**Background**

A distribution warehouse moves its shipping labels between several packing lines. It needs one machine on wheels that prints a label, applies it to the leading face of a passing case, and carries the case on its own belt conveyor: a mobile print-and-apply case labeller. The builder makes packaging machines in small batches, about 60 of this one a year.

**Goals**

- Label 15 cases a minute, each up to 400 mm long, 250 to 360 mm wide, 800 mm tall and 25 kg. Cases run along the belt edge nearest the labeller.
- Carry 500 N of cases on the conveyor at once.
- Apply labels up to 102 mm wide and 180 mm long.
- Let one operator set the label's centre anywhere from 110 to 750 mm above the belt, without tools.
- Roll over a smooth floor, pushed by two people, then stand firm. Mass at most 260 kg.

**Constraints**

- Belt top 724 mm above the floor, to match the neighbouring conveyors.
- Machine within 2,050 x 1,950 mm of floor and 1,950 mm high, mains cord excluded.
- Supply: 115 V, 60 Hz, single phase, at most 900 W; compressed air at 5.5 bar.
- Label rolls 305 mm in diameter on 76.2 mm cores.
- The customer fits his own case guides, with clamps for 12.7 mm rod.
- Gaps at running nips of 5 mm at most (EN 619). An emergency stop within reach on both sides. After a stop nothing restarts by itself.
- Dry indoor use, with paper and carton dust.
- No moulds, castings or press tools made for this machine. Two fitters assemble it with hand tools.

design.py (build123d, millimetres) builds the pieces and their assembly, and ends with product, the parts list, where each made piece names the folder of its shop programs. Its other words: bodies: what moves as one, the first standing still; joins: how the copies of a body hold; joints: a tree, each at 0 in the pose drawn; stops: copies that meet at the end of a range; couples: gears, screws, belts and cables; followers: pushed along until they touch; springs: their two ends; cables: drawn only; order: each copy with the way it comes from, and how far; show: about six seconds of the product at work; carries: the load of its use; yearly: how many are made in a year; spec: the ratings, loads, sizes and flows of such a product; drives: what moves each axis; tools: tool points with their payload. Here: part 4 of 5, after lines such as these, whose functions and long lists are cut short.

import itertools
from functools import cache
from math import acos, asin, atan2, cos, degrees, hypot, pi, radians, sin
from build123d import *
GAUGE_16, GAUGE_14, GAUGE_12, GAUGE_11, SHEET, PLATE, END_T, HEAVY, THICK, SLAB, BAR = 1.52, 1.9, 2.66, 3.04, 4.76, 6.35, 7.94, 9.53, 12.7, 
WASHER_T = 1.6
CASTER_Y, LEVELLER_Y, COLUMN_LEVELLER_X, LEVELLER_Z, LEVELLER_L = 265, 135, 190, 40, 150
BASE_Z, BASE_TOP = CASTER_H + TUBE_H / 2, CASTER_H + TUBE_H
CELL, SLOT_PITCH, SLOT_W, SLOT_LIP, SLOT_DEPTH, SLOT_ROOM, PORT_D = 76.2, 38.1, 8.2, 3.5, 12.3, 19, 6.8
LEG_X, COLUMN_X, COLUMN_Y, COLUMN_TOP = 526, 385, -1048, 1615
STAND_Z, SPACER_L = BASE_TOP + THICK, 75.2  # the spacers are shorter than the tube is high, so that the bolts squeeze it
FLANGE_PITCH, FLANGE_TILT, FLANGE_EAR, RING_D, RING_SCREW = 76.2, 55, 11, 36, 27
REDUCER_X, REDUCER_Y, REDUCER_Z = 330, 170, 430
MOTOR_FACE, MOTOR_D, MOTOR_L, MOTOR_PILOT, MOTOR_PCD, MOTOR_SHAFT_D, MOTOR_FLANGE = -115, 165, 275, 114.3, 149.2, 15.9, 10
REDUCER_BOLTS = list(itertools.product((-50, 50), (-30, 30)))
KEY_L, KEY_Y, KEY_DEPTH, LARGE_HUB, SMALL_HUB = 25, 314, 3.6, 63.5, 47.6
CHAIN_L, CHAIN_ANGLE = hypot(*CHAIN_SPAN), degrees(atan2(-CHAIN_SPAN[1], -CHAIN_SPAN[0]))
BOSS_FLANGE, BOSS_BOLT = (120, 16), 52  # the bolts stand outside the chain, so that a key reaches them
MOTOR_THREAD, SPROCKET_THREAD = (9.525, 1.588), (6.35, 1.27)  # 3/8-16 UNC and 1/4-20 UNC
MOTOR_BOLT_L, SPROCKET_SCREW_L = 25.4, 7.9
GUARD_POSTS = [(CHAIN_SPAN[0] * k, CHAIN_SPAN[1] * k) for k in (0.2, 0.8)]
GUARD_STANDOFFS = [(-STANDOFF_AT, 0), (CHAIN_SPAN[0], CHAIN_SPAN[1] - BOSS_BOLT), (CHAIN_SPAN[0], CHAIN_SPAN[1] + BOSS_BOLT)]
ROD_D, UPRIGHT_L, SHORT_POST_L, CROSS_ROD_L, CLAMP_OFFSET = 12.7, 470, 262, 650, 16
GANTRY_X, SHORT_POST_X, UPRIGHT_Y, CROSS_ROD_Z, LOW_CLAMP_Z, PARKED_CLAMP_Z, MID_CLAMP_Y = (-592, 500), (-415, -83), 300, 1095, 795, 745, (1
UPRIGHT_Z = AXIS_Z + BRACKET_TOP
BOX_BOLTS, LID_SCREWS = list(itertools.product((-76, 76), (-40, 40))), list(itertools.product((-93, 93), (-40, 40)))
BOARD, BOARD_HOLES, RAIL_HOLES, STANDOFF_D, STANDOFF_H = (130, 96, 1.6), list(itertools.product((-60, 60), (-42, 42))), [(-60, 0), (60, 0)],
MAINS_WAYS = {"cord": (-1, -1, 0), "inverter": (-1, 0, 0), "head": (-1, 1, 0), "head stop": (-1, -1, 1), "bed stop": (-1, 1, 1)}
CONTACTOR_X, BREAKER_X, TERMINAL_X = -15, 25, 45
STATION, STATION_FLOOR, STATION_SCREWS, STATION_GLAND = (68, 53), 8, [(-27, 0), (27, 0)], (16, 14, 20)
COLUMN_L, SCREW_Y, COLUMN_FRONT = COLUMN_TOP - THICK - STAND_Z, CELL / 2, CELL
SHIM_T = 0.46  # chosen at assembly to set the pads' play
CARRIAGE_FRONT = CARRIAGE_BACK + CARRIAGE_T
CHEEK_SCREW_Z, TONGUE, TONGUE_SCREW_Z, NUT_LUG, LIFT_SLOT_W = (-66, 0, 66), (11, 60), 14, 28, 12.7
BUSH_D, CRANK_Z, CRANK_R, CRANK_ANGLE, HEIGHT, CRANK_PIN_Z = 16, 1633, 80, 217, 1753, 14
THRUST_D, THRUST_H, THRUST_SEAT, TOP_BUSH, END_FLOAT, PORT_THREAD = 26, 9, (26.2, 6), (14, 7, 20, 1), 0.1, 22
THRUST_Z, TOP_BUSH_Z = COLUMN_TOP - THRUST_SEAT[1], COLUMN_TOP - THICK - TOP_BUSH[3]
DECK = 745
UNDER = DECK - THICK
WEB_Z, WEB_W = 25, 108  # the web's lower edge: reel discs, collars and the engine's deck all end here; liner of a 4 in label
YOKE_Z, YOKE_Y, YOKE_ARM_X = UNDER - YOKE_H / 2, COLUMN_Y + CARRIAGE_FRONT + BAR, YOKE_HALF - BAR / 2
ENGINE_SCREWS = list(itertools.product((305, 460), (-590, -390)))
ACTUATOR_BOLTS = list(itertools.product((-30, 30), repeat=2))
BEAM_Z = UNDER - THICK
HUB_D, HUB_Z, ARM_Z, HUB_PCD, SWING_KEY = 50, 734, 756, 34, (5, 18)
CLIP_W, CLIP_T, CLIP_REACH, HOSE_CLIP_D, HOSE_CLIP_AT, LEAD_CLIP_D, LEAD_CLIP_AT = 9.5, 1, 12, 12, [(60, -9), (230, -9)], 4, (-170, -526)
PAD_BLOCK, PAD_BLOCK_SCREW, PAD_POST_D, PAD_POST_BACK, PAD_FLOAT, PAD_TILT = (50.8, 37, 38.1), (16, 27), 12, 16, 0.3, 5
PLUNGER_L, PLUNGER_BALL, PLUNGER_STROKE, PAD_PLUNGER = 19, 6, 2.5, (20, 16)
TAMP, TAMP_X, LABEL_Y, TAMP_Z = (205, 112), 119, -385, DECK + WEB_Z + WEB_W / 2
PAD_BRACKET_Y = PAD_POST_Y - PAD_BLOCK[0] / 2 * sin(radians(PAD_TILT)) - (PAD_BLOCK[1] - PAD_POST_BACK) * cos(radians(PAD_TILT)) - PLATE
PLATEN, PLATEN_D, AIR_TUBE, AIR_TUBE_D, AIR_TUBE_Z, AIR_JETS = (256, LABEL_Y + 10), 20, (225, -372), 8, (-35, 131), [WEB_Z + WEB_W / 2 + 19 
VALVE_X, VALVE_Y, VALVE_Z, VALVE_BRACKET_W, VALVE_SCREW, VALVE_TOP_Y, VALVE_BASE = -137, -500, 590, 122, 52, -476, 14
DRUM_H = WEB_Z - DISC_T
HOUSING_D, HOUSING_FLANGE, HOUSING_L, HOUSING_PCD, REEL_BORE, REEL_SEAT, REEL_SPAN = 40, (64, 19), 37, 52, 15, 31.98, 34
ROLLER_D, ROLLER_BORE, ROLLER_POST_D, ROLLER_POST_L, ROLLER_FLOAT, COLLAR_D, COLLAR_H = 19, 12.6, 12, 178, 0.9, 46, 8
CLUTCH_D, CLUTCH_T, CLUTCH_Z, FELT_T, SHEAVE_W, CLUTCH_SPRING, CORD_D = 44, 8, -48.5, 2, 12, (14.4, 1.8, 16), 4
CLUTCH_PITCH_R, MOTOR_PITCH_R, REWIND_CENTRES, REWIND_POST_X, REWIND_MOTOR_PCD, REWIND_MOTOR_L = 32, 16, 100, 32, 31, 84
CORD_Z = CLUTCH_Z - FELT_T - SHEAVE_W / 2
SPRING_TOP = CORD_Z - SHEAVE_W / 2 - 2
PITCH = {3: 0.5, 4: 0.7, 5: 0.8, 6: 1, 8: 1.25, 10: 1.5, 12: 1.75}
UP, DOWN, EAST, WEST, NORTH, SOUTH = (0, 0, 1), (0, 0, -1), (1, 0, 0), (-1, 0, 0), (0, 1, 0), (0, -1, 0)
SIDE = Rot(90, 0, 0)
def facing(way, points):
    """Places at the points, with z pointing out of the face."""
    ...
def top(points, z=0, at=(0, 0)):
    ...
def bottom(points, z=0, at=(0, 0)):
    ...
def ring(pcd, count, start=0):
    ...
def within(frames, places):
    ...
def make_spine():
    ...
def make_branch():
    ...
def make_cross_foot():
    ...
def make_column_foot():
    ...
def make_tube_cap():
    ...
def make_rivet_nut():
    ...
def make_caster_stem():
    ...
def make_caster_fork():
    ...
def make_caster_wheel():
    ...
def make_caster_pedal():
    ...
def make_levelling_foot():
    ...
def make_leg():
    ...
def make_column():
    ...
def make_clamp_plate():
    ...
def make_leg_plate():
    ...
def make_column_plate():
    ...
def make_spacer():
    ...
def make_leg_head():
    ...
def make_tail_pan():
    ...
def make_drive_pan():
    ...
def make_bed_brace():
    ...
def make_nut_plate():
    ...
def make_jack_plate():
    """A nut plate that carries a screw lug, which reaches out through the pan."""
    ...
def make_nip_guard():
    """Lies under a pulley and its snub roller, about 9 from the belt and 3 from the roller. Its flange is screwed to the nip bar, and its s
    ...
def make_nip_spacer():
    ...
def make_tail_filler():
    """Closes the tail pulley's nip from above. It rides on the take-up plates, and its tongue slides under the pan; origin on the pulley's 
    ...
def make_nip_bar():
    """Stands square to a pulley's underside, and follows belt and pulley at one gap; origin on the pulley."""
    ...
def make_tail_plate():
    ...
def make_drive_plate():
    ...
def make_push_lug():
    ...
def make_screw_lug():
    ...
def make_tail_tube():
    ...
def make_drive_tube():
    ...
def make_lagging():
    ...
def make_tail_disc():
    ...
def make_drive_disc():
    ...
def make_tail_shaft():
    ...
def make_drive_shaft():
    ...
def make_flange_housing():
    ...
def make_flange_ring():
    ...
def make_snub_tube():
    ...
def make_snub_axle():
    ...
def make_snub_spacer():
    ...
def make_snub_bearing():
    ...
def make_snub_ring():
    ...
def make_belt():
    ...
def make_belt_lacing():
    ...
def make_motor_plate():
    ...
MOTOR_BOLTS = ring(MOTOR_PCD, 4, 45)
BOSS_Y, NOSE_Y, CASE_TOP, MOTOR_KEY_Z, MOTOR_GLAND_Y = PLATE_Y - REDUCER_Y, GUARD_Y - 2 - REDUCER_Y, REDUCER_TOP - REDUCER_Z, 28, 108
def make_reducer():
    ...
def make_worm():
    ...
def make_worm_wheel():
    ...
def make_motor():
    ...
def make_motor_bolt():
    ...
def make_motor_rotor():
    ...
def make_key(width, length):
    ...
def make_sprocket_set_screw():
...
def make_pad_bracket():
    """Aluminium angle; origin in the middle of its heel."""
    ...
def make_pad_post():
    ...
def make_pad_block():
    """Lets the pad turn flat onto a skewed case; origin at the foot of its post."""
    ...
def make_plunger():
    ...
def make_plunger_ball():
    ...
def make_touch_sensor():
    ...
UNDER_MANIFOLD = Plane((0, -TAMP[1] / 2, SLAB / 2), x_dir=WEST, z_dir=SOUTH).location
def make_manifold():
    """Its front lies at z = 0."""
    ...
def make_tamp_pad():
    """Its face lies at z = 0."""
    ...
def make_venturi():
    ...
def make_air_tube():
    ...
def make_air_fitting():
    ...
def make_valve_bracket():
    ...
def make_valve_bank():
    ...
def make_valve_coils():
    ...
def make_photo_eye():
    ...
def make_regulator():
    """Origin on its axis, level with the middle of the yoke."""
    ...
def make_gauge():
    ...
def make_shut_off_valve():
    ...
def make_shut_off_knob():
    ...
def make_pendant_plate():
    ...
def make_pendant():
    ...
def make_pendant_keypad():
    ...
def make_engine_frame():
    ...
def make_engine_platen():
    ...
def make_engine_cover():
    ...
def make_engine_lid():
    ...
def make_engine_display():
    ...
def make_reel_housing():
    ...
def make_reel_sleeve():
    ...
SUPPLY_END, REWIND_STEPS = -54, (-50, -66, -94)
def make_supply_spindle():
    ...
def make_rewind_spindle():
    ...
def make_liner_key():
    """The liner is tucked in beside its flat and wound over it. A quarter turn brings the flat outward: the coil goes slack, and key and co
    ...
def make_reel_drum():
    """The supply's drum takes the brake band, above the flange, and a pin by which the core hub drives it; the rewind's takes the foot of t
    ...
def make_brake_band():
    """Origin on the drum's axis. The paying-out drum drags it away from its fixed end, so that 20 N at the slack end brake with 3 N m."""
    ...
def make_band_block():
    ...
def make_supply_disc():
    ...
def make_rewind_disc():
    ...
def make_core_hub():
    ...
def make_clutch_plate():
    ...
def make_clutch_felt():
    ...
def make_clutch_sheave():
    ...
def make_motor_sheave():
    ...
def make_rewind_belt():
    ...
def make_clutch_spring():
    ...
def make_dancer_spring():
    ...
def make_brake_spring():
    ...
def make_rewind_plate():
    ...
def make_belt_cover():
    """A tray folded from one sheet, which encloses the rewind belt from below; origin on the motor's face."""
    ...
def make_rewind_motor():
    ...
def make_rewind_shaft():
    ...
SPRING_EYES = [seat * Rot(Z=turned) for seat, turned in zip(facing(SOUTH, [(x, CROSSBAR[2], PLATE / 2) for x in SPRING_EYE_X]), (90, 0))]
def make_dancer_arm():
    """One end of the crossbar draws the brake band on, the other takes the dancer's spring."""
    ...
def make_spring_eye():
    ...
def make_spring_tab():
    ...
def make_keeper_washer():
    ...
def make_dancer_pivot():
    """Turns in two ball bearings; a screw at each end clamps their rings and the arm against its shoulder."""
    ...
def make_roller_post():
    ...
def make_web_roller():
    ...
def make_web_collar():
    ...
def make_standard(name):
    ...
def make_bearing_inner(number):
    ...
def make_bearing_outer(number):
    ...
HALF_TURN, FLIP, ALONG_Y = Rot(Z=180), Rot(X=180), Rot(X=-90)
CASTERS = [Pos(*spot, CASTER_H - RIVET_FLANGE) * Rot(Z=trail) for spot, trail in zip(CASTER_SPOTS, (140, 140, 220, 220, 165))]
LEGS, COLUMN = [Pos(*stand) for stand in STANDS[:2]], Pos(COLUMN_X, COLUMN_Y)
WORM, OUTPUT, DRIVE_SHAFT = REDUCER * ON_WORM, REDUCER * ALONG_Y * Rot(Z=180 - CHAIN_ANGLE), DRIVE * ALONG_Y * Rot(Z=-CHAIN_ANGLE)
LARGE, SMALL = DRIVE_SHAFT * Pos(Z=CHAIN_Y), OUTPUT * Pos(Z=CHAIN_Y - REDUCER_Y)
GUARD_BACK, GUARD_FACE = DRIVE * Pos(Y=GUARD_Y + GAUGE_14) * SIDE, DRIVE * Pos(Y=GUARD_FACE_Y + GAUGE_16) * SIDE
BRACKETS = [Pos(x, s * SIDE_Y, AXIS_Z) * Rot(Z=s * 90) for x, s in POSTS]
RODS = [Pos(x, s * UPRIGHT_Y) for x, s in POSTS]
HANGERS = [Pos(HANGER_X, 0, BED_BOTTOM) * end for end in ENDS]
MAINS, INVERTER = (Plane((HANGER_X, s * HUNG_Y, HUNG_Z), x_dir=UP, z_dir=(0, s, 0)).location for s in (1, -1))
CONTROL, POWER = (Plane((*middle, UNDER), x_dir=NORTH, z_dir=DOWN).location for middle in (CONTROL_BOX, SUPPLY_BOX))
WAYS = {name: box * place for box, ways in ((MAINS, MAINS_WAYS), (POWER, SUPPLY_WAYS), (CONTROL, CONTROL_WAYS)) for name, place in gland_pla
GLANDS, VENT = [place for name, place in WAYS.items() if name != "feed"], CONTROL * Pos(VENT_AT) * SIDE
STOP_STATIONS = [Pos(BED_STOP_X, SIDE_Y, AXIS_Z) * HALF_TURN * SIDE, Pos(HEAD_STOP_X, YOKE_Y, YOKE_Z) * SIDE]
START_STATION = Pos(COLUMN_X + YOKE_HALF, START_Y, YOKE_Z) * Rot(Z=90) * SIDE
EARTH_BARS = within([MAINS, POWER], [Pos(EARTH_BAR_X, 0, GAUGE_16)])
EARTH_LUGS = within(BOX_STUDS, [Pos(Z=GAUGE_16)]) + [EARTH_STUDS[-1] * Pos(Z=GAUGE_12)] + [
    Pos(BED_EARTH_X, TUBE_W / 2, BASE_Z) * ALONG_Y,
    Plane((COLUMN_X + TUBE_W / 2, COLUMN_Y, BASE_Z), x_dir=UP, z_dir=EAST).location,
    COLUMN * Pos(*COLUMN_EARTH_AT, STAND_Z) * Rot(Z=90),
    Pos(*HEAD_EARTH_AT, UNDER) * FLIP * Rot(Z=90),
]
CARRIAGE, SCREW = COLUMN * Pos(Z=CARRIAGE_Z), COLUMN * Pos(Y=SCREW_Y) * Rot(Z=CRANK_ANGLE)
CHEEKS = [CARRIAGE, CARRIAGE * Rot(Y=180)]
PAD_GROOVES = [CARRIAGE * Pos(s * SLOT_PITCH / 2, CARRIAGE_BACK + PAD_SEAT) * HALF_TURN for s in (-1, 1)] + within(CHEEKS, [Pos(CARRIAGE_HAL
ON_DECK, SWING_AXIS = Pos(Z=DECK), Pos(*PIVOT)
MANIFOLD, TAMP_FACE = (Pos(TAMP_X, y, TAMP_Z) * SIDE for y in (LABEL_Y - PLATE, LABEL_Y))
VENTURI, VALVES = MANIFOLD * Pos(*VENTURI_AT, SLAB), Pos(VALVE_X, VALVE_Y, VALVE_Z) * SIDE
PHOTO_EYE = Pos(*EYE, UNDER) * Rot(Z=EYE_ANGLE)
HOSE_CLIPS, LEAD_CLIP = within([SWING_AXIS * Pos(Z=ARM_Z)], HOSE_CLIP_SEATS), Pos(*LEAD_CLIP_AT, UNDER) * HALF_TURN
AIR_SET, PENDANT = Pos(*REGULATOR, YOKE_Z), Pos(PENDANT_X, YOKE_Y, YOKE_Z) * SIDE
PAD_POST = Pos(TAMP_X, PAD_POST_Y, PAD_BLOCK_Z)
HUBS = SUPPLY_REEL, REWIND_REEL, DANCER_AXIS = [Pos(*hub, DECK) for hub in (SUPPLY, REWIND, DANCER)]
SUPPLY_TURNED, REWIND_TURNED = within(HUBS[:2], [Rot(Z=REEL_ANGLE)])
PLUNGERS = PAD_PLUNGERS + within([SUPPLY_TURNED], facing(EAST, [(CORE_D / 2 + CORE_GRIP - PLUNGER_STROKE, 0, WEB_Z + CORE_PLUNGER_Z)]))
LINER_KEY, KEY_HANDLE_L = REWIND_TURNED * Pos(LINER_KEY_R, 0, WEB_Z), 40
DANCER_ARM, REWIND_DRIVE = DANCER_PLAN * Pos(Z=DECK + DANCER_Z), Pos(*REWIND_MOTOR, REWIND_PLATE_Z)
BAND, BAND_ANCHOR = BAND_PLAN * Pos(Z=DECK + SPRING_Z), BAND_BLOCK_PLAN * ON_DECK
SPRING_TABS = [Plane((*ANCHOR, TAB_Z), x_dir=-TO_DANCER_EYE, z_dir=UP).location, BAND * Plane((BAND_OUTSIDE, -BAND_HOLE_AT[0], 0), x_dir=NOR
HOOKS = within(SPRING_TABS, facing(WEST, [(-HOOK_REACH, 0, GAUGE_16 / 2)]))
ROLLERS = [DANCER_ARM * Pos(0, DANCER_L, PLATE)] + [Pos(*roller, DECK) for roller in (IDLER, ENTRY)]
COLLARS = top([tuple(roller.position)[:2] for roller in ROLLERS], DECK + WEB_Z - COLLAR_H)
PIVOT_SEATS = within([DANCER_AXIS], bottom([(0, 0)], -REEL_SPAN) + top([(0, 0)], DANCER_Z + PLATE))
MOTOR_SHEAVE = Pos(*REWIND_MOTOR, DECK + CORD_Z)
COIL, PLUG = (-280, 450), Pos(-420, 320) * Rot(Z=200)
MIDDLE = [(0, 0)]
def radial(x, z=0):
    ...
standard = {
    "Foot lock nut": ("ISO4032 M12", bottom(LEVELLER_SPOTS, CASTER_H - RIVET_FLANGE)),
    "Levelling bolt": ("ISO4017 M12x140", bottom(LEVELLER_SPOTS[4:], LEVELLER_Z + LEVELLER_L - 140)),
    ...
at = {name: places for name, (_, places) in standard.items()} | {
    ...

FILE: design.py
    "Motor bolt": within([WORM], top(MOTOR_BOLTS, MOTOR_FLANGE)),
    "Drive key": [WORM * Pos(MOTOR_SHAFT_D / 2 - 2.7, 0, MOTOR_KEY_Z), OUTPUT * Pos(OUTPUT_KEY_TOP - SHEET, 0, KEY_Y - REDUCER_Y)],
    "Pulley key": [DRIVE_SHAFT * Pos(PULLEY_KEY_TOP - PLATE, 0, KEY_Y)],
    "Large sprocket": [LARGE],
    "Small sprocket": [SMALL],
    "Sprocket set screw": [sprocket * place for sprocket, key in ((LARGE, PULLEY_KEY_TOP), (SMALL, OUTPUT_KEY_TOP)) for place in radial(key + SPROCKET_SCREW_L, SPROCKET_SCREW_Z)],
    "Chain": [LARGE],
    "Guard back": [GUARD_BACK],
    "Guard standoff": within([GUARD_BACK], top(GUARD_STANDOFFS, GAUGE_14)),
    "Guard band": [GUARD_FACE * Pos(Z=GAUGE_16) * Rot(Z=CHAIN_ANGLE)],
    "Guard face": [GUARD_FACE],
    "Post": within([GUARD_BACK], bottom(GUARD_POSTS)) + within([REWIND_DRIVE], top(REWIND_POSTS, GAUGE_11)),
    "Guide bracket": BRACKETS,

    "Upright": within(RODS[:4], [Pos(Z=UPRIGHT_Z)]),
    "Short post": within(RODS[4:], [Pos(Z=UPRIGHT_Z)]),
    "Cross rod": [Pos(x - CLAMP_OFFSET, 0, CROSS_ROD_Z) * ALONG_Y for x in GANTRY_X],
    "Cross clamp": within(RODS[:4], [Pos(Z=CROSS_ROD_Z)]) + top(zip(GANTRY_X, MID_CLAMP_Y), CROSS_ROD_Z) + [RODS[1] * Pos(Z=PARKED_CLAMP_Z)] + within(RODS[:5:2], [Pos(Z=LOW_CLAMP_Z) * Rot(Z=90)]),
    "Hanger": HANGERS,
    "Inverter": [INVERTER],
    "Inverter keypad": [INVERTER],
    "Mains base": [MAINS],
    "Mains cover": [MAINS],
    "DIN rail": [MAINS * Pos(Z=STANDOFF_H)],
    "Contactor": [MAINS * Pos(CONTACTOR_X, 0, STANDOFF_H)],
    "Breaker": [MAINS * Pos(BREAKER_X, 0, STANDOFF_H)],
    "Rail terminal": [MAINS * Pos(TERMINAL_X, 0, STANDOFF_H)],
    "Stop station": STOP_STATIONS,
    "Start station": [START_STATION],
    "Stop button": within(STOP_STATIONS, [Pos(Z=STATION[1])]),
    "Start button": [START_STATION * Pos(Z=STATION[1])],
    "Earth bar": EARTH_BARS,
    "Earth lug": EARTH_LUGS,
    "Mains plug": [PLUG],
    "Column plate": [COLUMN * Pos(Z=BASE_TOP)],
    "Column": [COLUMN * Pos(Z=STAND_Z)],
    "Top plate": [COLUMN * Pos(Z=COLUMN_TOP - THICK)],
    "Screw bush": [SCREW * Pos(Z=STAND_Z - 12)],
    "Top bush": [SCREW * Pos(Z=TOP_BUSH_Z)],
    "Thrust race": [SCREW * Pos(Z=THRUST_Z)],
    "Thrust collar": [SCREW * Pos(Z=THRUST_Z)],
    "Lead screw": [SCREW * Pos(Z=STAND_Z)],
    "Crank": [SCREW * Pos(Z=CRANK_Z)],
    "Lift nut": [CARRIAGE * Pos(Y=SCREW_Y)],
    "Tongue": [CARRIAGE * Plane((0, SCREW_Y + NUT_LUG, 0), x_dir=UP, z_dir=NORTH).location],
    "Carriage plate": [CARRIAGE],
    "Lock cheek": CHEEKS[:1],
    "Cheek": CHEEKS[1:],
    "Pad shim": within(PAD_GROOVES, [ALONG_Y]),
    "Slide pad": within(PAD_GROOVES, [Pos(Y=SHIM_T)]),
    "Lock lever": [CARRIAGE * Plane((CELL / 2, SCREW_Y, 0), x_dir=DOWN, z_dir=EAST).location],
    "Mount plate": [CARRIAGE * Pos(Y=CARRIAGE_FRONT + BAR) * SIDE],
    "Yoke bar": [Pos(COLUMN_X, YOKE_Y, YOKE_Z)],
    "Yoke arm": [Pos(COLUMN_X + s * YOKE_ARM_X, YOKE_Y + BAR, YOKE_Z) for s in (-1, 1)],
    "Head plate": [Pos(Z=UNDER)],
    "Beam": [Pos(Z=BEAM_Z)],
    "Hood": [Pos(Z=UNDER)],
    "Swing actuator": [SWING_AXIS * Pos(Z=BEAM_Z)],
    "Swing vane": [SWING_AXIS * Pos(Z=BEAM_Z)],
    "Swing key": [SWING_AXIS * Pos(SWING_KEY_FLOOR, 0, BEAM_Z + SWING_KEY_Z)],
    "Swing hub": [SWING_AXIS * Pos(Z=HUB_Z)],
    "Swing arm": [SWING_AXIS * Pos(Z=ARM_Z)],
    "Hose clip": HOSE_CLIPS,
    "Lead clip": [LEAD_CLIP],
    "Pad bracket": [Pos(TAMP_X, PAD_BRACKET_Y, ARM_Z + THICK)],
    "Pad post": [PAD_POST],
    "Pad block": [PAD_POST],
    "Plunger": PLUNGERS,
    "Plunger ball": PLUNGERS,
    "Touch sensor": [MANIFOLD * UNDER_MANIFOLD],
    "Manifold": [MANIFOLD],
    "Tamp pad": [TAMP_FACE],
    "Venturi": [VENTURI],
    "Air tube": [Pos(*AIR_TUBE, DECK) * Rot(Z=200)],
    "Air fitting": [Pos(*AIR_TUBE, DECK + AIR_TUBE_Z[0])],
    "Valve bracket": [Pos(VALVE_X, VALVE_Y, BEAM_Z)],
    "Valve bank": [VALVES],
    "Valve coils": [VALVES],
    "Photo eye": [PHOTO_EYE],
    "Regulator": [AIR_SET],
    "Gauge": [AIR_SET],
    "Shut-off valve": [AIR_SET],
    "Shut-off knob": [AIR_SET],
    "Pendant plate": [PENDANT],
    "Pendant": [PENDANT * Pos(Z=SHEET)],
    "Pendant keypad": [PENDANT * Pos(Z=SHEET)],
    "Engine frame": [ON_DECK],
    "Engine cover": [ON_DECK],
    "Engine lid": [ON_DECK],
    "Engine display": [ON_DECK],
    "Engine platen": [Pos(*PLATEN, DECK)],
    "Supply base": [POWER],
    "Control base": [CONTROL],
    "Supply cover": [POWER],
    "Control cover": [CONTROL],
    "Vent plug": [VENT],
    "Head connector": [WAYS["feed"]],
    "Power supply": [POWER * Pos(Z=STANDOFF_H)],
    "Board": [CONTROL * Pos(Z=STANDOFF_H)],
    "Reel housing": HUBS,
    "Reel bearing outer": within(HUBS, [Pos(Z=-REEL_SPAN), Pos(Z=-9)]),
    "Reel bearing inner": within(HUBS, [Pos(Z=-REEL_SPAN), Pos(Z=-9)]),
    "Reel sleeve": within(HUBS, [Pos(Z=9 - REEL_SPAN)]),
    "Reel drum": [SUPPLY_TURNED, REWIND_TURNED],
    "Brake band": [BAND],
    "Band block": [BAND_ANCHOR],
    "Brake spring": HOOKS[1:],
    "Supply disc": [SUPPLY_TURNED * Pos(Z=DRUM_H)],
    "Core hub": [SUPPLY_TURNED * Pos(Z=WEB_Z)],
    "Supply spindle": [SUPPLY_REEL],
    "Rewind disc": [REWIND_TURNED * Pos(Z=DRUM_H)],
    "Rewind spindle": [REWIND_TURNED],
    "Liner key": [LINER_KEY],
    "Clutch plate": [REWIND_REEL * Pos(Z=CLUTCH_Z)],
    "Clutch felt": [REWIND_REEL * Pos(Z=CLUTCH_Z - FELT_T)],
    "Clutch sheave": [REWIND_REEL * Pos(Z=CORD_Z)],
    "Clutch spring": [REWIND_REEL * Pos(Z=SPRING_TOP - CLUTCH_SPRING[2])],
    "Rewind belt": [REWIND_REEL * Pos(Z=CORD_Z)],
    "Rewind plate": [REWIND_DRIVE],
    "Belt cover": [REWIND_DRIVE],
    "Rewind motor": [REWIND_DRIVE],
    "Rewind shaft": [REWIND_DRIVE * Rot(Z=-90)],
    "Motor sheave": [MOTOR_SHEAVE * Rot(Z=-90)],
    "Dancer pivot": [DANCER_AXIS],
    "Dancer arm": [DANCER_ARM],
    "Dancer spring": HOOKS[:1],
    "Spring tab": SPRING_TABS,
    "Roller post": ROLLERS,
    "Web roller": ROLLERS,
    "Web collar": COLLARS,
    "Keeper washer": within(ROLLERS, top(MIDDLE, ROLLER_POST_L)) + PIVOT_SEATS + [PAD_POST * Pos(Z=z) for z in (-WASHER_T, PAD_BLOCK[2] + PAD_FLOAT)],
    "Spring eye": within([DANCER_ARM], SPRING_EYES),
}


def placed(name, shape=None):
    return [place * (shape or make_standard(standard[name][0])) for place in at[name]]


if __name__ == "__main__":
    assembly = Compound(children=[
        *placed("Spine", make_spine()),  # Spine
        *placed("Branch", make_branch()),  # Branch
        *placed("Cross foot", make_cross_foot()),  # Cross foot
        *placed("Column foot", make_column_foot()),  # Column foot
        *placed("Tube cap", make_tube_cap()),  # Tube cap
        *placed("Rivet nut", make_rivet_nut()),  # Rivet nut
        *placed("Caster stem", make_caster_stem()),  # Caster stem
        *placed("Caster fork", make_caster_fork()),  # Caster fork
        *placed("Caster wheel", make_caster_wheel()),  # Caster wheel
        *placed("Caster pedal", make_caster_pedal()),  # Caster pedal
        *placed("Levelling foot", make_levelling_foot()),  # Levelling foot
        *placed("Clamp plate", make_clamp_plate()),  # Clamp plate
        *placed("Spacer", make_spacer()),  # Spacer
        *placed("Leg plate", make_leg_plate()),  # Leg plate
        *placed("Leg", make_leg()),  # Leg
        *placed("Leg head", make_leg_head()),  # Leg head
        *placed("Tail pan", make_tail_pan()),  # Tail pan
        *placed("Drive pan", make_drive_pan()),  # Drive pan
        *placed("Bed brace", make_bed_brace()),  # Bed brace
        *placed("Nut plate", make_nut_plate()),  # Nut plate
        *placed("Jack plate", make_jack_plate()),  # Jack plate
        *placed("Nip guard", make_nip_guard()),  # Nip guard
        *placed("Nip spacer", make_nip_spacer()),  # Nip spacer
        *placed("Nip bar", make_nip_bar()),  # Nip bar
        *placed("Tail filler", make_tail_filler()),  # Tail filler
        *placed("Tail plate", make_tail_plate()),  # Tail plate
        *placed("Drive plate", make_drive_plate()),  # Drive plate
        *placed("Push lug", make_push_lug()),  # Push lug
        *placed("Screw lug", make_screw_lug()),  # Screw lug
        *placed("Tail tube", make_tail_tube()),  # Tail tube
        *placed("Tail shaft", make_tail_shaft()),  # Tail shaft
        *placed("Tail disc", make_tail_disc()),  # Tail disc
        *placed("Drive tube", make_drive_tube()),  # Drive tube
        *placed("Lagging", make_lagging()),  # Lagging
        *placed("Drive shaft", make_drive_shaft()),  # Drive shaft
        *placed("Drive disc", make_drive_disc()),  # Drive disc
        *placed("Flange housing", make_flange_housing()),  # Flange housing
        *placed("Flange ring", make_flange_ring()),  # Flange ring
        *placed("Snub tube", make_snub_tube()),  # Snub tube
        *placed("Snub axle", make_snub_axle()),  # Snub axle
        *placed("Snub bearing", make_snub_bearing()),  # Snub bearing
        *placed("Snub ring", make_snub_ring()),  # Snub ring
        *placed("Snub spacer", make_snub_spacer()),  # Snub spacer
        *placed("Belt", make_belt()),  # Belt
        *placed("Belt lacing", make_belt_lacing()),  # Belt lacing
        *placed("Motor plate", make_motor_plate()),  # Motor plate
        *placed("Reducer", make_reducer()),  # Reducer
        *placed("Worm", make_worm()),  # Worm
        *placed("Worm wheel", make_worm_wheel()),  # Worm wheel
        *placed("Motor", make_motor()),  # Motor
        *placed("Motor rotor", make_motor_rotor()),  # Motor rotor
        *placed("Motor bolt", make_motor_bolt()),  # Motor bolt
        *placed("Drive key", make_key(SHEET, KEY_L)),  # Drive key
        *placed("Pulley key", make_key(PLATE, KEY_L)),  # Pulley key
        *placed("Large sprocket", make_large_sprocket()),  # Large sprocket
        *placed("Small sprocket", make_small_sprocket()),  # Small sprocket
        *placed("Sprocket set screw", make_sprocket_set_screw()),  # Sprocket set screw
        *placed("Chain", make_chain()),  # Chain
        *placed("Guard back", make_guard_back()),  # Guard back
        *placed("Guard standoff", make_guard_standoff()),  # Guard standoff
        *placed("Guard band", make_guard_band()),  # Guard band
        *placed("Guard face", make_guard_face()),  # Guard face
        *placed("Post", make_post()),  # Post
        *placed("Guide bracket", make_guide_bracket()),  # Guide bracket
        *placed("Upright", make_upright()),  # Upright
        *placed("Short post", make_short_post()),  # Short post
        *placed("Cross rod", make_cross_rod()),  # Cross rod
        *placed("Cross clamp", make_cross_clamp()),  # Cross clamp
        *placed("Hanger", make_hanger()),  # Hanger
        *placed("Inverter", make_inverter()),  # Inverter
        *placed("Inverter keypad", make_inverter_keypad()),  # Inverter keypad
        *placed("Mains base", make_mains_base()),  # Mains base
        *placed("Mains cover", make_supply_cover()),  # Mains cover
        *placed("DIN rail", make_din_rail()),  # DIN rail
        *placed("Contactor", make_contactor()),  # Contactor
        *placed("Breaker", make_breaker()),  # Breaker
        *placed("Rail terminal", make_rail_terminal()),  # Rail terminal
        *placed("Earth bar", make_earth_bar()),  # Earth bar
        *placed("Stop station", make_station()),  # Stop station
        *placed("Start station", make_station()),  # Start station
        *placed("Stop button", make_stop_button()),  # Stop button
        *placed("Start button", make_start_button()),  # Start button
        *placed("Earth lug", make_earth_lug()),  # Earth lug
        *placed("Mains plug", make_mains_plug()),  # Mains plug
        *placed("Column plate", make_column_plate()),  # Column plate
        *placed("Column", make_column()),  # Column
        *placed("Top plate", make_top_plate()),  # Top plate
        *placed("Screw bush", make_screw_bush()),  # Screw bush
        *placed("Top bush", make_top_bush()),  # Top bush
        *placed("Thrust race", make_thrust_race()),  # Thrust race
        *placed("Thrust collar", make_thrust_collar()),  # Thrust collar
        *placed("Lead screw", make_lead_screw()),  # Lead screw
        *placed("Crank", make_crank()),  # Crank
        *placed("Lift nut", make_lift_nut()),  # Lift nut
        *placed("Tongue", make_tongue()),  # Tongue
        *placed("Carriage plate", make_carriage_plate()),  # Carriage plate
        *placed("Lock cheek", make_lock_cheek()),  # Lock cheek
        *placed("Cheek", make_cheek()),  # Cheek
        *placed("Pad shim", make_pad_shim()),  # Pad shim
        *placed("Slide pad", make_slide_pad()),  # Slide pad
        *placed("Lock lever", make_lock_lever()),  # Lock lever
        *placed("Mount plate", make_mount_plate()),  # Mount plate
        *placed("Yoke bar", make_yoke_bar()),  # Yoke bar
        *placed("Yoke arm", make_yoke_arm()),  # Yoke arm
        *placed("Head plate", make_head_plate()),  # Head plate
        *placed("Beam", make_beam()),  # Beam
        *placed("Hood", make_hood()),  # Hood
        *placed("Swing actuator", make_swing_actuator()),  # Swing actuator
        *placed("Swing vane", make_swing_vane()),  # Swing vane
        *placed("Swing key", make_key(*SWING_KEY)),  # Swing key
        *placed("Swing hub", make_swing_hub()),  # Swing hub
        *placed("Swing arm", make_swing_arm()),  # Swing arm
        *placed("Hose clip", make_clip(HOSE_CLIP_D)),  # Hose clip
        *placed("Lead clip", make_clip(LEAD_CLIP_D)),  # Lead clip
        *placed("Pad bracket", make_pad_bracket()),  # Pad bracket
        *placed("Pad post", make_pad_post()),  # Pad post
        *placed("Pad block", make_pad_block()),  # Pad block
        *placed("Plunger", make_plunger()),  # Plunger
        *placed("Plunger ball", make_plunger_ball()),  # Plunger ball
        *placed("Touch sensor", make_touch_sensor()),  # Touch sensor
        *placed("Manifold", make_manifold()),  # Manifold
        *placed("Tamp pad", make_tamp_pad()),  # Tamp pad
        *placed("Venturi", make_venturi()),  # Venturi
        *placed("Air tube", make_air_tube()),  # Air tube
        *placed("Air fitting", make_air_fitting()),  # Air fitting
        *placed("Valve bracket", make_valve_bracket()),  # Valve bracket
        *placed("Valve bank", make_valve_bank()),  # Valve bank
        *placed("Valve coils", make_valve_coils()),  # Valve coils
        *placed("Photo eye", make_photo_eye()),  # Photo eye
        *placed("Regulator", make_regulator()),  # Regulator
        *placed("Gauge", make_gauge()),  # Gauge
        *placed("Shut-off valve", make_shut_off_valve()),  # Shut-off valve
        *placed("Shut-off knob", make_shut_off_knob()),  # Shut-off knob
        *placed("Pendant plate", make_pendant_plate()),  # Pendant plate
        *placed("Pendant", make_pendant()),  # Pendant
        *placed("Pendant keypad", make_pendant_keypad()),  # Pendant keypad
        *placed("Engine frame", make_engine_frame()),  # Engine frame
        *placed("Engine cover", make_engine_cover()),  # Engine cover
        *placed("Engine lid", make_engine_lid()),  # Engine lid
        *placed("Engine display", make_engine_display()),  # Engine display
        *placed("Engine platen", make_engine_platen()),  # Engine platen
        *placed("Supply base", make_supply_base()),  # Supply base
        *placed("Control base", make_control_base()),  # Control base
        *placed("Supply cover", make_supply_cover()),  # Supply cover
        *placed("Control cover", make_control_cover()),  # Control cover
        *placed("Vent plug", make_vent_plug()),  # Vent plug
        *placed("Head connector", make_head_connector()),  # Head connector
        *placed("Power supply", make_power_supply()),  # Power supply
        *placed("Board", make_board()),  # Board
        *placed("Reel housing", make_reel_housing()),  # Reel housing
        *placed("Reel bearing outer", make_bearing_outer("6002")),  # Reel bearing outer
        *placed("Reel bearing inner", make_bearing_inner("6002")),  # Reel bearing inner
        *placed("Reel sleeve", make_reel_sleeve()),  # Reel sleeve
        *placed("Reel drum", make_reel_drum()),  # Reel drum
        *placed("Brake band", make_brake_band()),  # Brake band
        *placed("Band block", make_band_block()),  # Band block
        *placed("Brake spring", make_brake_spring()),  # Brake spring
        *placed("Supply disc", make_supply_disc()),  # Supply disc
        *placed("Core hub", make_core_hub()),  # Core hub
        *placed("Supply spindle", make_supply_spindle()),  # Supply spindle
        *placed("Rewind disc", make_rewind_disc()),  # Rewind disc
        *placed("Rewind spindle", make_rewind_spindle()),  # Rewind spindle
        *placed("Liner key", make_liner_key()),  # Liner key
        *placed("Clutch plate", make_clutch_plate()),  # Clutch plate
        *placed("Clutch felt", make_clutch_felt()),  # Clutch felt
        *placed("Clutch sheave", make_clutch_sheave()),  # Clutch sheave
        *placed("Clutch spring", make_clutch_spring()),  # Clutch spring
        *placed("Rewind belt", make_rewind_belt()),  # Rewind belt
        *placed("Rewind plate", make_rewind_plate()),  # Rewind plate
        *placed("Belt cover", make_belt_cover()),  # Belt cover
        *placed("Rewind motor", make_rewind_motor()),  # Rewind motor
        *placed("Rewind shaft", make_rewind_shaft()),  # Rewind shaft
        *placed("Motor sheave", make_motor_sheave()),  # Motor sheave
        *placed("Dancer pivot", make_dancer_pivot()),  # Dancer pivot
        *placed("Dancer arm", make_dancer_arm()),  # Dancer arm
        *placed("Dancer spring", make_dancer_spring()),  # Dancer spring
        *placed("Roller post", make_roller_post()),  # Roller post
        *placed("Web roller", make_web_roller()),  # Web roller
        *placed("Web collar", make_web_collar()),  # Web collar
        *placed("Keeper washer", make_keeper_washer()),  # Keeper washer
        *placed("Spring eye", make_spring_eye()),  # Spring eye
        *placed("Spring tab", make_spring_tab()),  # Spring tab
        *placed("Foot lock nut"),  # Foot lock nut
        *placed("Levelling bolt"),  # Levelling bolt
        *placed("Leg screw"),  # Leg screw
        *placed("Leg head screw"),  # Leg head screw
        *placed("Stand bolt"),  # Stand bolt
        *placed("Bed bolt"),  # Bed bolt
        *placed("Slot washer"),  # Slot washer
        *placed("Motor plate bolt"),  # Motor plate bolt
        *placed("Nip guard screw"),  # Nip guard screw
        *placed("Nip flange screw"),  # Nip flange screw
        *placed("Nip bar screw"),  # Nip bar screw
        *placed("Filler screw"),  # Filler screw
        *placed("Lip nut"),  # Lip nut
        *placed("Splice screw"),  # Splice screw
        *placed("End plate screw"),  # End plate screw
        *placed("Flange screw"),  # Flange screw
        *placed("Ring set screw"),  # Ring set screw
        *placed("Snub screw"),  # Snub screw
        *placed("Jack screw"),  # Jack screw
        *placed("Jack nut"),  # Jack nut
        *placed("Reducer bolt"),  # Reducer bolt
        *placed("Guard bolt"),  # Guard bolt
        *placed("Guard screw"),  # Guard screw
        *placed("Bracket screw"),  # Bracket screw
        *placed("Bracket nut"),  # Bracket nut
        *placed("Upright screw"),  # Upright screw
        *placed("Hanger screw"),  # Hanger screw
        *placed("Mounting screw"),  # Mounting screw
        *placed("Mounting nut"),  # Mounting nut
        *placed("Box screw"),  # Box screw
        *placed("Standoff"),  # Standoff
        *placed("Board screw"),  # Board screw
        *placed("Earth stud"),  # Earth stud
        *placed("Earth nut"),  # Earth nut
        *placed("Earth screw"),  # Earth screw
        *placed("Station screw"),  # Station screw
        *placed("Pendant magnet"),  # Pendant magnet
        *placed("Cover screw"),  # Cover screw
        *placed("Cable gland"),  # Cable gland
        *placed("Gland nut"),  # Gland nut
        *placed("Column screw"),  # Column screw
        *placed("Lead screw lock nut"),  # Lead screw lock nut
        *placed("Crank pin"),  # Crank pin
        *placed("Front pad screw"),  # Front pad screw
        *placed("Side pad screw"),  # Side pad screw
        *placed("Cheek screw"),  # Cheek screw
        *placed("Tongue screw"),  # Tongue screw
        *placed("Yoke bolt"),  # Yoke bolt
        *placed("Yoke arm screw"),  # Yoke arm screw
        *placed("Deck screw"),  # Deck screw
        *placed("Beam screw"),  # Beam screw
        *placed("Engine screw"),  # Engine screw
        *placed("Actuator screw"),  # Actuator screw
        *placed("Hood screw"),  # Hood screw
        *placed("Hub clamp screw"),  # Hub clamp screw
        *placed("Arm screw"),  # Arm screw
        *placed("Clip screw"),  # Clip screw
        *placed("Pad bracket washer"),  # Pad bracket washer
        *placed("Pad bracket screw"),  # Pad bracket screw
        *placed("Pad block screw"),  # Pad block screw
        *placed("Pad post screw"),  # Pad post screw
        *placed("Touch sensor screw"),  # Touch sensor screw
        *placed("Tamp pad screw"),  # Tamp pad screw
        *placed("Venturi screw"),  # Venturi screw
        *placed("Air tube plug"),  # Air tube plug
        *placed("Air tube set screw"),  # Air tube set screw
        *placed("Valve bracket screw"),  # Valve bracket screw
        *placed("Valve screw"),  # Valve screw
        *placed("Valve nut"),  # Valve nut
        *placed("Eye screw"),  # Eye screw
        *placed("Regulator screw"),  # Regulator screw
        *placed("Pendant plate screw"),  # Pendant plate screw
        *placed("Pendant peg"),  # Pendant peg
        *placed("Housing screw"),  # Housing screw
        *placed("Drive pin"),  # Drive pin
        *placed("Spindle washer"),  # Spindle washer
        *placed("Spindle nut"),  # Spindle nut
        *placed("Clutch set screw"),  # Clutch set screw
        *placed("Thrust washer"),  # Thrust washer
        *placed("Clutch washer"),  # Clutch washer
        *placed("Clutch nut"),  # Clutch nut
        *placed("Rewind motor screw"),  # Rewind motor screw
        *placed("Rewind plate screw"),  # Rewind plate screw
        *placed("Belt cover screw"),  # Belt cover screw
        *placed("Post screw"),  # Post screw
        *placed("Sheave set screw"),  # Sheave set screw
        *placed("Dancer post screw"),  # Dancer post screw
        *placed("Collar set screw"),  # Collar set screw
        *placed("Roller screw"),  # Roller screw
        *placed("Pivot screw"),  # Pivot screw
        *placed("Dancer stop pin"),  # Dancer stop pin
        *placed("Spring anchor"),  # Spring anchor
        *placed("Anchor nut"),  # Anchor nut
        *placed("Band screw"),  # Band screw
        *placed("Band nut"),  # Band nut
        *placed("Band block screw"),  # Band block screw
        *placed("Key handle"),  # Key handle
    ])


# ---------------------------------------------------------------- The product


def n(name, *numbers):
    return [f"{name}-{k}" for k in numbers or range(1, len(at[name]) + 1)]


def every(*names):
    return [copy for name in names for copy in n(name)]


def put(copies, way, travel):
    return [{"put": copies, "from": way, "travel": travel}]


def fit(name, *numbers, travel=None):
    """Steps that bring standard parts in along their own axes."""
    ways = {}
    for copy in n(name, *numbers):
        way = Plane(at[name][int(copy.rpartition("-")[2]) - 1]).z_dir
        ways.setdefault(tuple(round(v, 4) + 0 for v in way), []).append(copy)
    travel = travel or max(float((standard[name][0].split()[1] + "x0").split("x")[1]) + 3, 14)
    return [step for way, copies in ways.items() for step in put(copies, way, travel)]


def aside(name, steps, way, travel):
    return [{"group": name, "steps": steps}] + put(["@" + name], way, travel)


def first(*copies):
    return [{"put": list(copies)}]


def made(material, finish):
    return {"material": material, "finish": finish}


def bought(name, finish, grams, material="steel", threads=()):
    return {"bought": name, "finish": finish, "material": material, "grams": grams, **({"threads": list(threads)} if threads else {})}


def thread(d, places, length, male=False, pitch=None):
    return [{"male": male, "d": d, "pitch": pitch or PITCH[d], "from": list(p.position), "to": list((p * Pos(Z=-length)).position)} for p in places]


def inch_thread(size, places, length, male=False):
    return thread(size[0], places, length, male, size[1])


def hinge(name, on, moves, place, axis, **more):
    return {"name": name, "type": "hinge", "on": on, "moves": moves, "at": list(place.position), "axis": list(axis), **more}


STEEL, THIN_STEEL, ALLOY, SOFT_ALLOY, PROFILE, STAINLESS, ACETAL = "mild steel S235", "steel DC01", "aluminium 6061-T6", "aluminium 5052-H32", "aluminium 6063-T6", "stainless steel 304", "acetal (POM)"
BLUE, BLACK, CLEAR_ANODISED, BLUE_ANODISED, NAVY, WHITE = "#143ca8 paint", "#16171a paint", "aluminium", "#24409a anodised aluminium", "#161c48 anodised aluminium", "white plastic"
CASTER, FLANGE_UNIT, SNUB_UNIT = "swivel caster 100 mm with total lock, M12 stem, 110 kg", "two-bolt flange bearing SBLF205-16, sealed, 1 in bore", "flanged conveyor roller bearing 44 x 12"
WORM_UNIT, MOTOR_UNIT, LEAD_UNIT = "worm reducer 20:1, 1.75 in centres, 56C quill input", "three-phase motor 230 V 370 W 1725 rpm, NEMA 56C", "lead screw Tr18x4 with machined ends and bronze nut"
INVERTER_UNIT, VALVE_UNIT = "inverter 115 V in, 230 V three-phase 370 W out, NEMA 1", "valve bank: soft-start and dump valve, one 5/2 and three 3/2 solenoid valves, each 24 V 1 W, and two regulators"
ACTUATOR_UNIT = "pneumatic vane actuator 10 N m, 90 degrees, with flow controls, two self-compensating shock absorbers of 14.7 J and two end switches 24 V"
AIR_UNIT, PENDANT_UNIT, ENGINE_UNIT = "filter regulator 1/4 in with gauge and lockable shut-off", "hand-held terminal 5 V", "thermal transfer print engine 104 mm with its stepper motor and peel roller, 406 mm/s, 115 V 180 W"
REWIND_UNIT, THRUST_UNIT, REEL_UNIT = "geared DC motor 37 mm, 24 V 20 W, 700 rpm, 0.2 N m", "thrust ball bearing 51101, 12 x 26 x 9", "sealed ball bearing 6002-2RS, 15 x 32 x 9"
STOP_UNIT, START_UNIT = "emergency stop station with latching button, normally closed, 250 V 6 A", "push button station, normally open, 250 V 6 A"
BELT_UNIT, PLUNGER_UNIT = "rough-top conveyor belt 406 x 6, laced", "ball spring plunger M10 with thread lock, stroke 2.5, 40 to 70 N"

pieces = {name: {"bought": kind} for name, (kind, _) in standard.items()}
for names, kind in [
    (["Spine", "Branch", "Cross foot", "Column foot"], made(STEEL, BLUE)),
    (["Leg", "Column", "Spacer"], made(PROFILE, CLEAR_ANODISED)),
    (["Clamp plate", "Leg plate", "Leg head", "Column plate", "Top plate", "Tongue", "Carriage plate", "Cheek", "Lock cheek", "Mount plate", "Guard standoff", "Nip spacer", "Post", "Snub spacer", "Band block", "Reel housing", "Reel sleeve", "Rewind plate", "Motor sheave"], made(ALLOY, CLEAR_ANODISED)),
    (["Hanger", "Valve bracket"], made(SOFT_ALLOY, CLEAR_ANODISED)),
    (["Tail pan", "Drive pan", "Tail filler", "Pendant plate", "Bed brace", "Tail plate", "Drive plate", "Push lug", "Screw lug", "Jack plate", "Motor plate"], made(STEEL, "#23262a paint")),
    (["Guard back", "Guard band", "Guard face", "Nip guard", "Belt cover", "Hood", "Supply base", "Control base", "Supply cover", "Control cover"], made(THIN_STEEL, BLACK)),
    (["Mains base", "Mains cover"], made(THIN_STEEL, "#d8d8d2 paint")),
    (["Guide bracket", "Nut plate", "Snub tube", "Snub axle"], made(STEEL, "zinc steel")),
    (["Tail tube", "Tail disc", "Drive tube", "Drive disc"], made(STEEL, "#7a5c4a paint")),
    (["Tail shaft", "Drive shaft"], made(STEEL, "steel")),
    (["Upright", "Short post", "Cross rod", "Air tube", "Roller post", "Pad post", "Pad shim", "Spring tab"], made(STAINLESS, "stainless steel")),
    (["Clutch plate", "Dancer pivot", "Liner key"], made("stainless steel 303", "stainless steel")),
    (["Head plate", "Reel drum", "Dancer arm"], made(ALLOY, BLUE_ANODISED)),
    (["Yoke bar", "Yoke arm", "Supply spindle", "Rewind spindle"], made(ALLOY, NAVY)),
    (["Beam", "Swing arm", "Pad bracket", "Manifold", "Nip bar"], made(ALLOY, "#24252e anodised aluminium")),
    (["Swing hub"], made("steel C45", "blackened steel")),
    (["Pad block"], made(ACETAL, "black plastic")),
    (["Slide pad", "Tamp pad", "Core hub", "Clutch sheave", "Web roller", "Web collar"], made(ACETAL, WHITE)),
    (["Supply disc", "Rewind disc"], made("acrylic", "#3c38a8 plastic")),
    (["Lagging"], made("rubber NR", "black rubber")),
    (["Clutch felt"], made("felt", "grey felt")),
    (["Brake band"], made("leather", "brown leather")),
    (["Clutch spring", "Dancer spring", "Brake spring"], made("spring steel", "steel")),
    (["Board"], made("FR4", "green plastic")),
]:
    pieces |= {name: {"folder": name.lower().replace(" ", "_"), **kind} for name in names}
pieces |= {
    "Tube cap": bought("ribbed tube plug 4 x 3 in", "black plastic", 45, "HDPE"),
    "Rivet nut": bought("rivet nut M12", "zinc steel", 17, threads=thread(12, top(MIDDLE, 20), 22)),
    "Caster stem": bought(CASTER, "zinc steel", 100, threads=thread(12, top(MIDDLE, 22), 22, True)),
    "Caster fork": bought(CASTER, "zinc steel", 380),
    "Caster wheel": bought(CASTER, "black plastic", 260, "polyurethane"),
    "Caster pedal": bought(CASTER, "black plastic", 25, "PA6"),
    "Levelling foot": bought("levelling foot M12 x 125", "black plastic", 150, threads=thread(12, top(MIDDLE, LEVELLER_L), 125, True)),
    "Flange housing": bought(FLANGE_UNIT, "#2c4450 paint", 330, "cast iron"),
    "Flange ring": bought(FLANGE_UNIT, "steel", 120, threads=thread(6, radial(RING_D / 2, RING_SCREW), 5.3)),
    "Snub bearing": bought(SNUB_UNIT, "zinc steel", 60),
    "Snub ring": bought(SNUB_UNIT, "steel", 20),
    "Belt": bought(BELT_UNIT, "#2b2c30 rubber", 7800, "rubber"),
    "Belt lacing": bought(BELT_UNIT, "zinc steel", 30),
    "Reducer": bought(WORM_UNIT, "#17403c paint", 8200, "cast iron", thread(8, top(REDUCER_BOLTS, CASE_TOP), 22) + thread(6, facing(NORTH, [(0, BOSS_Y, z) for z in (-BOSS_BOLT, BOSS_BOLT)]), BOSS_FLANGE[1])),
    "Worm": bought(WORM_UNIT, "steel", 650),
    "Worm wheel": bought(WORM_UNIT, "steel", 1300),
    "Motor": bought(MOTOR_UNIT, "#17403c paint", 7600, threads=inch_thread(MOTOR_THREAD, top(MOTOR_BOLTS), 19)),
    "Motor bolt": bought("hexagon bolt 3/8-16 UNC x 1 in", "zinc steel", 19, threads=inch_thread(MOTOR_THREAD, top(MIDDLE), MOTOR_BOLT_L, True)),
    "Motor rotor": bought(MOTOR_UNIT, "steel", 2900),
    "Drive key": bought("parallel key 3/16 x 1 in", "steel", 4),
    "Pulley key": bought("parallel key 1/4 x 1 in", "steel", 7),

    "Large sprocket": bought("sprocket 50B19, 1 in bore", "blackened steel", 780, threads=inch_thread(SPROCKET_THREAD, radial(LARGE_HUB / 2, SPROCKET_SCREW_Z), 16)),
    "Small sprocket": bought("sprocket 50B13, 7/8 in bore", "blackened steel", 340, threads=inch_thread(SPROCKET_THREAD, radial(SMALL_HUB / 2, SPROCKET_SCREW_Z), 10.5)),
    "Sprocket set screw": bought("socket set screw 1/4-20 UNC x 5/16 in", "blackened steel", 2, threads=inch_thread(SPROCKET_THREAD, top(MIDDLE), SPROCKET_SCREW_L, True)),
    "Chain": bought("roller chain ANSI No. 50, 86 links", "blackened steel", 1400),
    "Cross clamp": bought("cross clamp for 1/2 in rods, with two knobs", "black plastic", 55, "PA6-GF30"),
    "Inverter": bought(INVERTER_UNIT, "#dcdcd6 plastic", 1400, "PC-ABS V0", thread(5, bottom(BOX_BOLTS), 12)),
    "Inverter keypad": bought(INVERTER_UNIT, "#1c1a22 plastic", 80, "PC-ABS V0"),
    "DIN rail": bought("DIN rail 35 x 7.5", "zinc steel", 45),
    "Contactor": bought("contactor 16 A with a holding contact, coil 115 V, DIN rail", "grey plastic", 190, "PA6-GF30 V0"),
    "Breaker": bought("circuit breaker 13 A, DIN rail", WHITE, 110, "PA6-GF30 V0"),
    "Rail terminal": bought("through terminal 2.5 mm2, DIN rail", "grey plastic", 9, "PA6-GF30 V0"),
    "Stop station": bought(STOP_UNIT, "#d8c030 plastic", 130, "PC"),
    "Stop button": bought(STOP_UNIT, "#a01818 plastic", 60, "PA6"),
    "Start station": bought(START_UNIT, "grey plastic", 130, "PC"),
    "Start button": bought(START_UNIT, "#1c7a34 plastic", 45, "PA6"),
    "Earth bar": bought("earth bar with four screw terminals for 4 mm2", "brass", 32, "brass"),
    "Head connector": bought("circular panel connector M16 with its plug, two poles and earth, 250 V 10 A", "black plastic", 45, "PA6-GF30 V0", thread(16, top(MIDDLE), 10, True, 1.5)),
    "Vent plug": bought("vent plug M16", "grey plastic", 4, "PA6", thread(16, top(MIDDLE), 10, True, 1.5)),
    "Earth lug": bought("crimp ring terminal M4", "tin", 2, "copper"),
    "Mains plug": bought("mains plug NEMA 5-15P, 125 V 15 A", "#d8b820 plastic", 45, "PVC"),
    "Screw bush": bought("sintered bronze bush 12 x 16 x 12", "bronze", 8, "sintered bronze"),
    "Top bush": bought("flanged plain bush 12 x 14 x 7, PTFE-lined", "tin", 4),
    "Thrust race": bought(THRUST_UNIT, "steel", 15),
    "Thrust collar": bought(THRUST_UNIT, "steel", 7),
    "Lead screw": bought(LEAD_UNIT, "steel", 2270, threads=thread(12, top(MIDDLE, CRANK_Z - STAND_Z), CRANK_Z - THRUST_Z - THRUST_H + 1.5, True)),
    "Lift nut": bought(LEAD_UNIT, "bronze", 255, "bronze", thread(6, facing(NORTH, [(0, NUT_LUG, z) for z in (-TONGUE_SCREW_Z, TONGUE_SCREW_Z)]), 15)),
    "Crank": bought("crank handle 80 mm with revolving grip, bore 10", "black plastic", 120, "PA6-GF30"),
    "Lock lever": bought("adjustable clamp lever M8 x 25 with brass tip", "black plastic", 70, threads=thread(8, top(MIDDLE, 25), 25, True)),
    "Swing actuator": bought(ACTUATOR_UNIT, "aluminium", 1900, "aluminium", thread(6, top(ACTUATOR_BOLTS), 17)),
    "Swing vane": bought(ACTUATOR_UNIT, "steel", 280),
    "Swing key": bought("parallel key DIN 6885 5 x 5 x 18", "steel", 3),
    "Hose clip": bought("vinyl-coated steel P-clip for 12 mm, hole M4", "black plastic", 4),
    "Lead clip": bought("vinyl-coated steel P-clip for 4 mm, hole M4", "black plastic", 2),
    "Venturi": bought("vacuum ejector with blow-off port and face seal", WHITE, 45, ACETAL),
    "Plunger": bought(PLUNGER_UNIT, "stainless steel", 7, threads=thread(10, top(MIDDLE), PLUNGER_L, True)),
    "Plunger ball": bought(PLUNGER_UNIT, "stainless steel", 1),
    "Touch sensor": bought("convergent photoelectric sensor 24 V 1 W, range 10 mm", "black plastic", 20, "PBT-GF30"),
    "Air fitting": bought("push-in fitting M5 for 6 mm tube, with its seal", "nickel", 7, "brass", thread(5, top(MIDDLE, 5), 5, True)),
    "Valve bank": bought(VALVE_UNIT, "#34363a paint", 850, "aluminium"),
    "Valve coils": bought(VALVE_UNIT, "#3f86c0 plastic", 210, "PA6-GF30"),
    "Photo eye": bought("diffuse photoelectric sensor 24 V 1 W", "#c8b020 plastic", 60, "PBT-GF30"),
    "Regulator": bought(AIR_UNIT, "#26272a plastic", 300, "aluminium"),
    "Gauge": bought(AIR_UNIT, WHITE, 50, "ABS"),
    "Shut-off valve": bought(AIR_UNIT, "#d0d2c8 paint", 180, "aluminium"),
    "Shut-off knob": bought(AIR_UNIT, "#a02820 plastic", 20, "PA6"),
    "Pendant": bought(PENDANT_UNIT, "black plastic", 230, "ABS"),
    "Pendant keypad": bought(PENDANT_UNIT, "#2f6fc4 plastic", 30, "PC"),
    "Engine frame": bought(ENGINE_UNIT, "#222226 paint", 10200, "aluminium", thread(6, bottom(ENGINE_SCREWS), 16)),
    "Engine cover": bought(ENGINE_UNIT, "#16141c plastic", 450, "PC"),
    "Engine lid": bought(ENGINE_UNIT, "#8e9092 paint", 500, "aluminium"),
    "Engine display": bought(ENGINE_UNIT, "#c8ccc8 plastic", 10, "PC"),
    "Engine platen": bought(ENGINE_UNIT, "black plastic", 90),
    "Power supply": bought("power supply 115 V to 24 V 60 W, fused, caged", "aluminium", 330, "aluminium"),
    "Reel bearing outer": bought(REEL_UNIT, "steel", 21),
    "Reel bearing inner": bought(REEL_UNIT, "steel", 11),
    "Rewind belt": bought("round polyurethane belt 4 x 327, stretched by 8%", "#d8781c plastic", 5, "TPU"),
    "Keeper washer": bought("large washer ISO 7093, 6.4 x 18 x 1.6", "zinc steel", 3),
    "Spring eye": bought("spring anchor with eye, M3", "stainless steel", 1, threads=thread(3, top(MIDDLE), 4.5, True)),
    "Rewind motor": bought(REWIND_UNIT, "steel", 280, threads=thread(3, top(ring(REWIND_MOTOR_PCD, 2)), 7)),
    "Rewind shaft": bought(REWIND_UNIT, "steel", 10),
}
pieces["Mains cover"]["folder"] = pieces["Supply cover"]["folder"]
pieces["Supply spindle"]["threads"] = thread(12, top(MIDDLE, -REEL_SPAN - 2.5), -SUPPLY_END - REEL_SPAN - 2.5, True)
pieces["Rewind spindle"]["threads"] = thread(12, top(MIDDLE, -REEL_SPAN - 2.5), -REWIND_STEPS[0] - REEL_SPAN - 2.5, True) + thread(8, top(MIDDLE, REWIND_STEPS[1] - 3), REWIND_STEPS[1] - 3 - REWIND_STEPS[2], True)
pieces["Clutch plate"]["threads"] = thread(12, bottom(MIDDLE), -REEL_SPAN - CLUTCH_Z)

bodies = {
    "frame": n("Spine"),
    "drive pulley": every("Drive shaft", "Drive tube", "Drive disc", "Lagging", "Large sprocket", "Pulley key") + n("Flange ring", 3, 4) + n("Ring set screw", 3, 4) + n("Sprocket set screw", 1),
    "tail pulley": every("Tail shaft", "Tail tube", "Tail disc") + n("Flange ring", 1, 2) + n("Ring set screw", 1, 2),
    "tail snub": n("Snub tube", 1) + n("Snub bearing", 1, 2),
    "drive snub": n("Snub tube", 2) + n("Snub bearing", 3, 4),
    "reducer output": every("Worm wheel", "Small sprocket") + n("Drive key", 2) + n("Sprocket set screw", 2),
    "motor rotor": every("Motor rotor", "Worm") + n("Drive key", 1),
    "crank": every("Lead screw", "Crank", "Crank pin", "Lead screw lock nut", "Thrust collar"),
    "head": every("Lift nut", "Tongue", "Carriage plate", "Cheek", "Lock cheek", "Slide pad", "Pad shim", "Mount plate", "Yoke bar", "Yoke arm", "Head plate", "Beam", "Hood", "Swing actuator", "Air tube", "Air fitting", "Valve bracket", "Valve bank", "Valve coils", "Photo eye")
    + every("Regulator", "Gauge", "Shut-off valve", "Shut-off knob", "Pendant plate", "Pendant", "Pendant keypad", "Engine frame", "Engine cover", "Engine lid", "Engine display", "Supply base", "Control base", "Supply cover", "Control cover", "Power supply", "Board")
    + every("Reel housing", "Reel bearing outer", "Rewind belt", "Rewind plate", "Rewind motor", "Dancer spring", "Dancer stop pin", "Spring anchor", "Spring tab", "Anchor nut", "Post screw", "Rewind plate screw", "Rewind motor screw", "Belt cover", "Belt cover screw")
    + every("Brake band", "Brake spring", "Band block", "Band block screw", "Band screw", "Band nut", "Start station", "Start button", "Head connector", "Vent plug", "Pendant magnet", "Pendant peg")
    + every("Front pad screw", "Side pad screw", "Cheek screw", "Tongue screw", "Yoke bolt", "Yoke arm screw", "Deck screw", "Beam screw", "Engine screw", "Actuator screw", "Hood screw", "Air tube plug", "Air tube set screw")
    + every("Valve bracket screw", "Valve screw", "Valve nut", "Eye screw", "Regulator screw", "Pendant plate screw", "Housing screw", "Box screw", "Lead clip") + n("Clip screw", 3)
    + n("Standoff")[2:] + n("Board screw")[2:] + n("Cover screw")[4:] + n("Cable gland")[len(MAINS_WAYS) :] + n("Gland nut")[len(MAINS_WAYS) :] + n("Post", 3, 4) + n("Roller post", 2, 3) + n("Roller screw", 2, 3) + n("Keeper washer", 2, 3)
    + n("Earth stud", 2, 4, 9, 10) + n("Earth lug", 2, 4, 10) + n("Earth nut", 2, 4, 9, 10) + n("Earth screw", 4) + n("Earth bar", 2) + n("Stop station", 2) + n("Stop button", 2) + n("Station screw")[2:],
    "lock": n("Lock lever"),
    "arm": every("Swing vane", "Swing key", "Swing hub", "Swing arm", "Pad bracket", "Pad post", "Pad post screw", "Hub clamp screw", "Arm screw", "Pad bracket screw", "Hose clip") + n("Clip screw", 1, 2) + n("Pad bracket washer", 1, 2) + n("Plunger", 1, 2) + n("Keeper washer", 6, 7) + n("Pivot screw", 3),
    "pad": every("Pad block", "Manifold", "Tamp pad", "Venturi", "Touch sensor", "Pad block screw", "Tamp pad screw", "Venturi screw", "Touch sensor screw") + n("Pad bracket washer", 3, 4),
    **{f"ball {k}": n("Plunger ball", k) for k in range(1, len(PLUNGERS) + 1)},
    "platen": n("Engine platen"),
    "supply reel": every("Supply spindle", "Supply disc", "Core hub", "Drive pin", "Spindle washer", "Spindle nut") + n("Plunger", 3) + n("Reel drum", 1) + n("Reel sleeve", 1) + n("Reel bearing inner", 1, 2),
    # sheave and felt slip against the plate at 0.35 N m as the coil grows, and are listed with the reel
    "rewind reel": every("Rewind spindle", "Rewind disc", "Clutch plate", "Clutch set screw", "Clutch felt", "Clutch sheave", "Clutch spring", "Thrust washer", "Clutch washer", "Clutch nut") + n("Reel drum", 2) + n("Reel sleeve", 2) + n("Reel bearing inner", 3, 4),
    "liner key": every("Liner key", "Key handle"),
    "rewind rotor": every("Rewind shaft", "Motor sheave", "Sheave set screw"),
    "dancer": every("Dancer arm", "Dancer pivot", "Dancer post screw", "Spring eye") + n("Roller post", 1) + n("Roller screw", 1) + n("Keeper washer", 1, 4, 5) + n("Pivot screw", 1, 2) + n("Reel sleeve", 3) + n("Reel bearing inner", 5, 6),
    **{f"{name} roller": n("Web roller", k) + n("Web collar", k) + n("Collar set screw", k) for k, name in enumerate(("dancer", "idler", "entry"), 1)},
    "tail bar": n("Cross rod", 1) + n("Cross clamp", 1, 2, 5),
    "drive bar": n("Cross rod", 2) + n("Cross clamp", 3, 4, 6),
    **{f"caster {k}": n("Caster fork", k) + n("Caster pedal", k) for k in range(1, len(CASTERS) + 1)},
    **{f"wheel {k}": n("Caster wheel", k) for k in range(1, len(CASTERS) + 1)},
}


def joined(kind, *pairs):
    return [[a, b, kind] for these, those in pairs for a, b in zip(these, itertools.cycle(those))]


# The screws of swing arm, carriage, reels and drives are set with threadlocker, which stands as no join
joins = (
    # MIG fillet welds
    joined("weld", (every("Cross foot", "Branch"), n("Spine")), (n("Column foot"), n("Branch")), (n("Bed brace", 1, 2), n("Tail pan")), (n("Screw lug"), n("Jack plate")), (n("Bed brace", 3, 4), n("Drive pan")), (n("Push lug"), n("Tail plate")))
    + joined("weld", (n("Tail disc"), n("Tail tube")), (n("Tail disc"), n("Tail shaft")), (n("Drive disc"), n("Drive tube")), (n("Drive disc"), n("Drive shaft")), (n("Guard band"), n("Guard face")))
    + joined("glue", (n("Lagging"), n("Drive tube")), (n("Pendant magnet"), n("Pendant")))
    + joined("crimp", (n("Rivet nut", 1, 2, 6, 7), n("Cross foot", 1)), (n("Rivet nut", 3, 4, 8, 9), n("Cross foot", 2)), (n("Rivet nut", 5, 10, 11), n("Column foot")))
    + joined("press", (n("Tube cap"), n("Cross foot", 1, 1, 2, 2) + n("Column foot", 1, 1)), (n("Snub bearing"), n("Snub tube", 1, 1, 2, 2)), (n("Screw bush"), n("Column plate")), (n("Top bush"), n("Top plate")))
    + joined("press", (n("Crank pin"), n("Lead screw")), (n("Standoff"), n("Mains base") * 2 + n("Supply base") * 4 + n("Control base") * 4), (n("Reel bearing outer"), n("Reel housing", 1, 1, 2, 2, 3, 3)))
    + joined("press", (n("Lip nut")[:12] + n("Bracket nut", 1, 2, 3, 4, 9, 10, 11, 12), n("Tail pan")), (n("Lip nut")[12:] + n("Bracket nut", 5, 6, 7, 8), n("Drive pan")), (n("Earth stud"), every("Mains cover", "Supply cover", "Mains base", "Supply base", "Mains base", "Tail pan") + n("Mains base") * 2 + n("Supply base") * 2))
    + joined("press", (n("Dancer stop pin"), n("Head plate")), (n("Air tube plug"), n("Air tube")), (n("Key handle"), n("Liner key")), (n("Pendant peg"), n("Pendant plate")), (n("Drive pin"), n("Reel drum", 1)))
    + joined("clamp", (n("Swing hub"), n("Swing vane")))
    + joined("clamp", (n("Cross clamp", 1, 2, 5, 3, 4, 6), n("Cross rod", 1, 1, 1, 2, 2, 2)), (n("Cross clamp", 7, 8, 9, 10), n("Upright", 2, 1, 3) + n("Short post", 1)))
    + joined("crimp", (n("Belt lacing"), n("Belt")))
    + joined("magnet", (n("Pendant magnet"), n("Pendant plate")))
    + joined("snap", (every("Contactor", "Breaker", "Rail terminal"), n("DIN rail")))
)

# Take-up, chain tension, levelling feet, guide posts, parked clamps, pad gap and clutch nut are set once and locked; they stand as set
UNLOCKED = {"lift lock": 90}
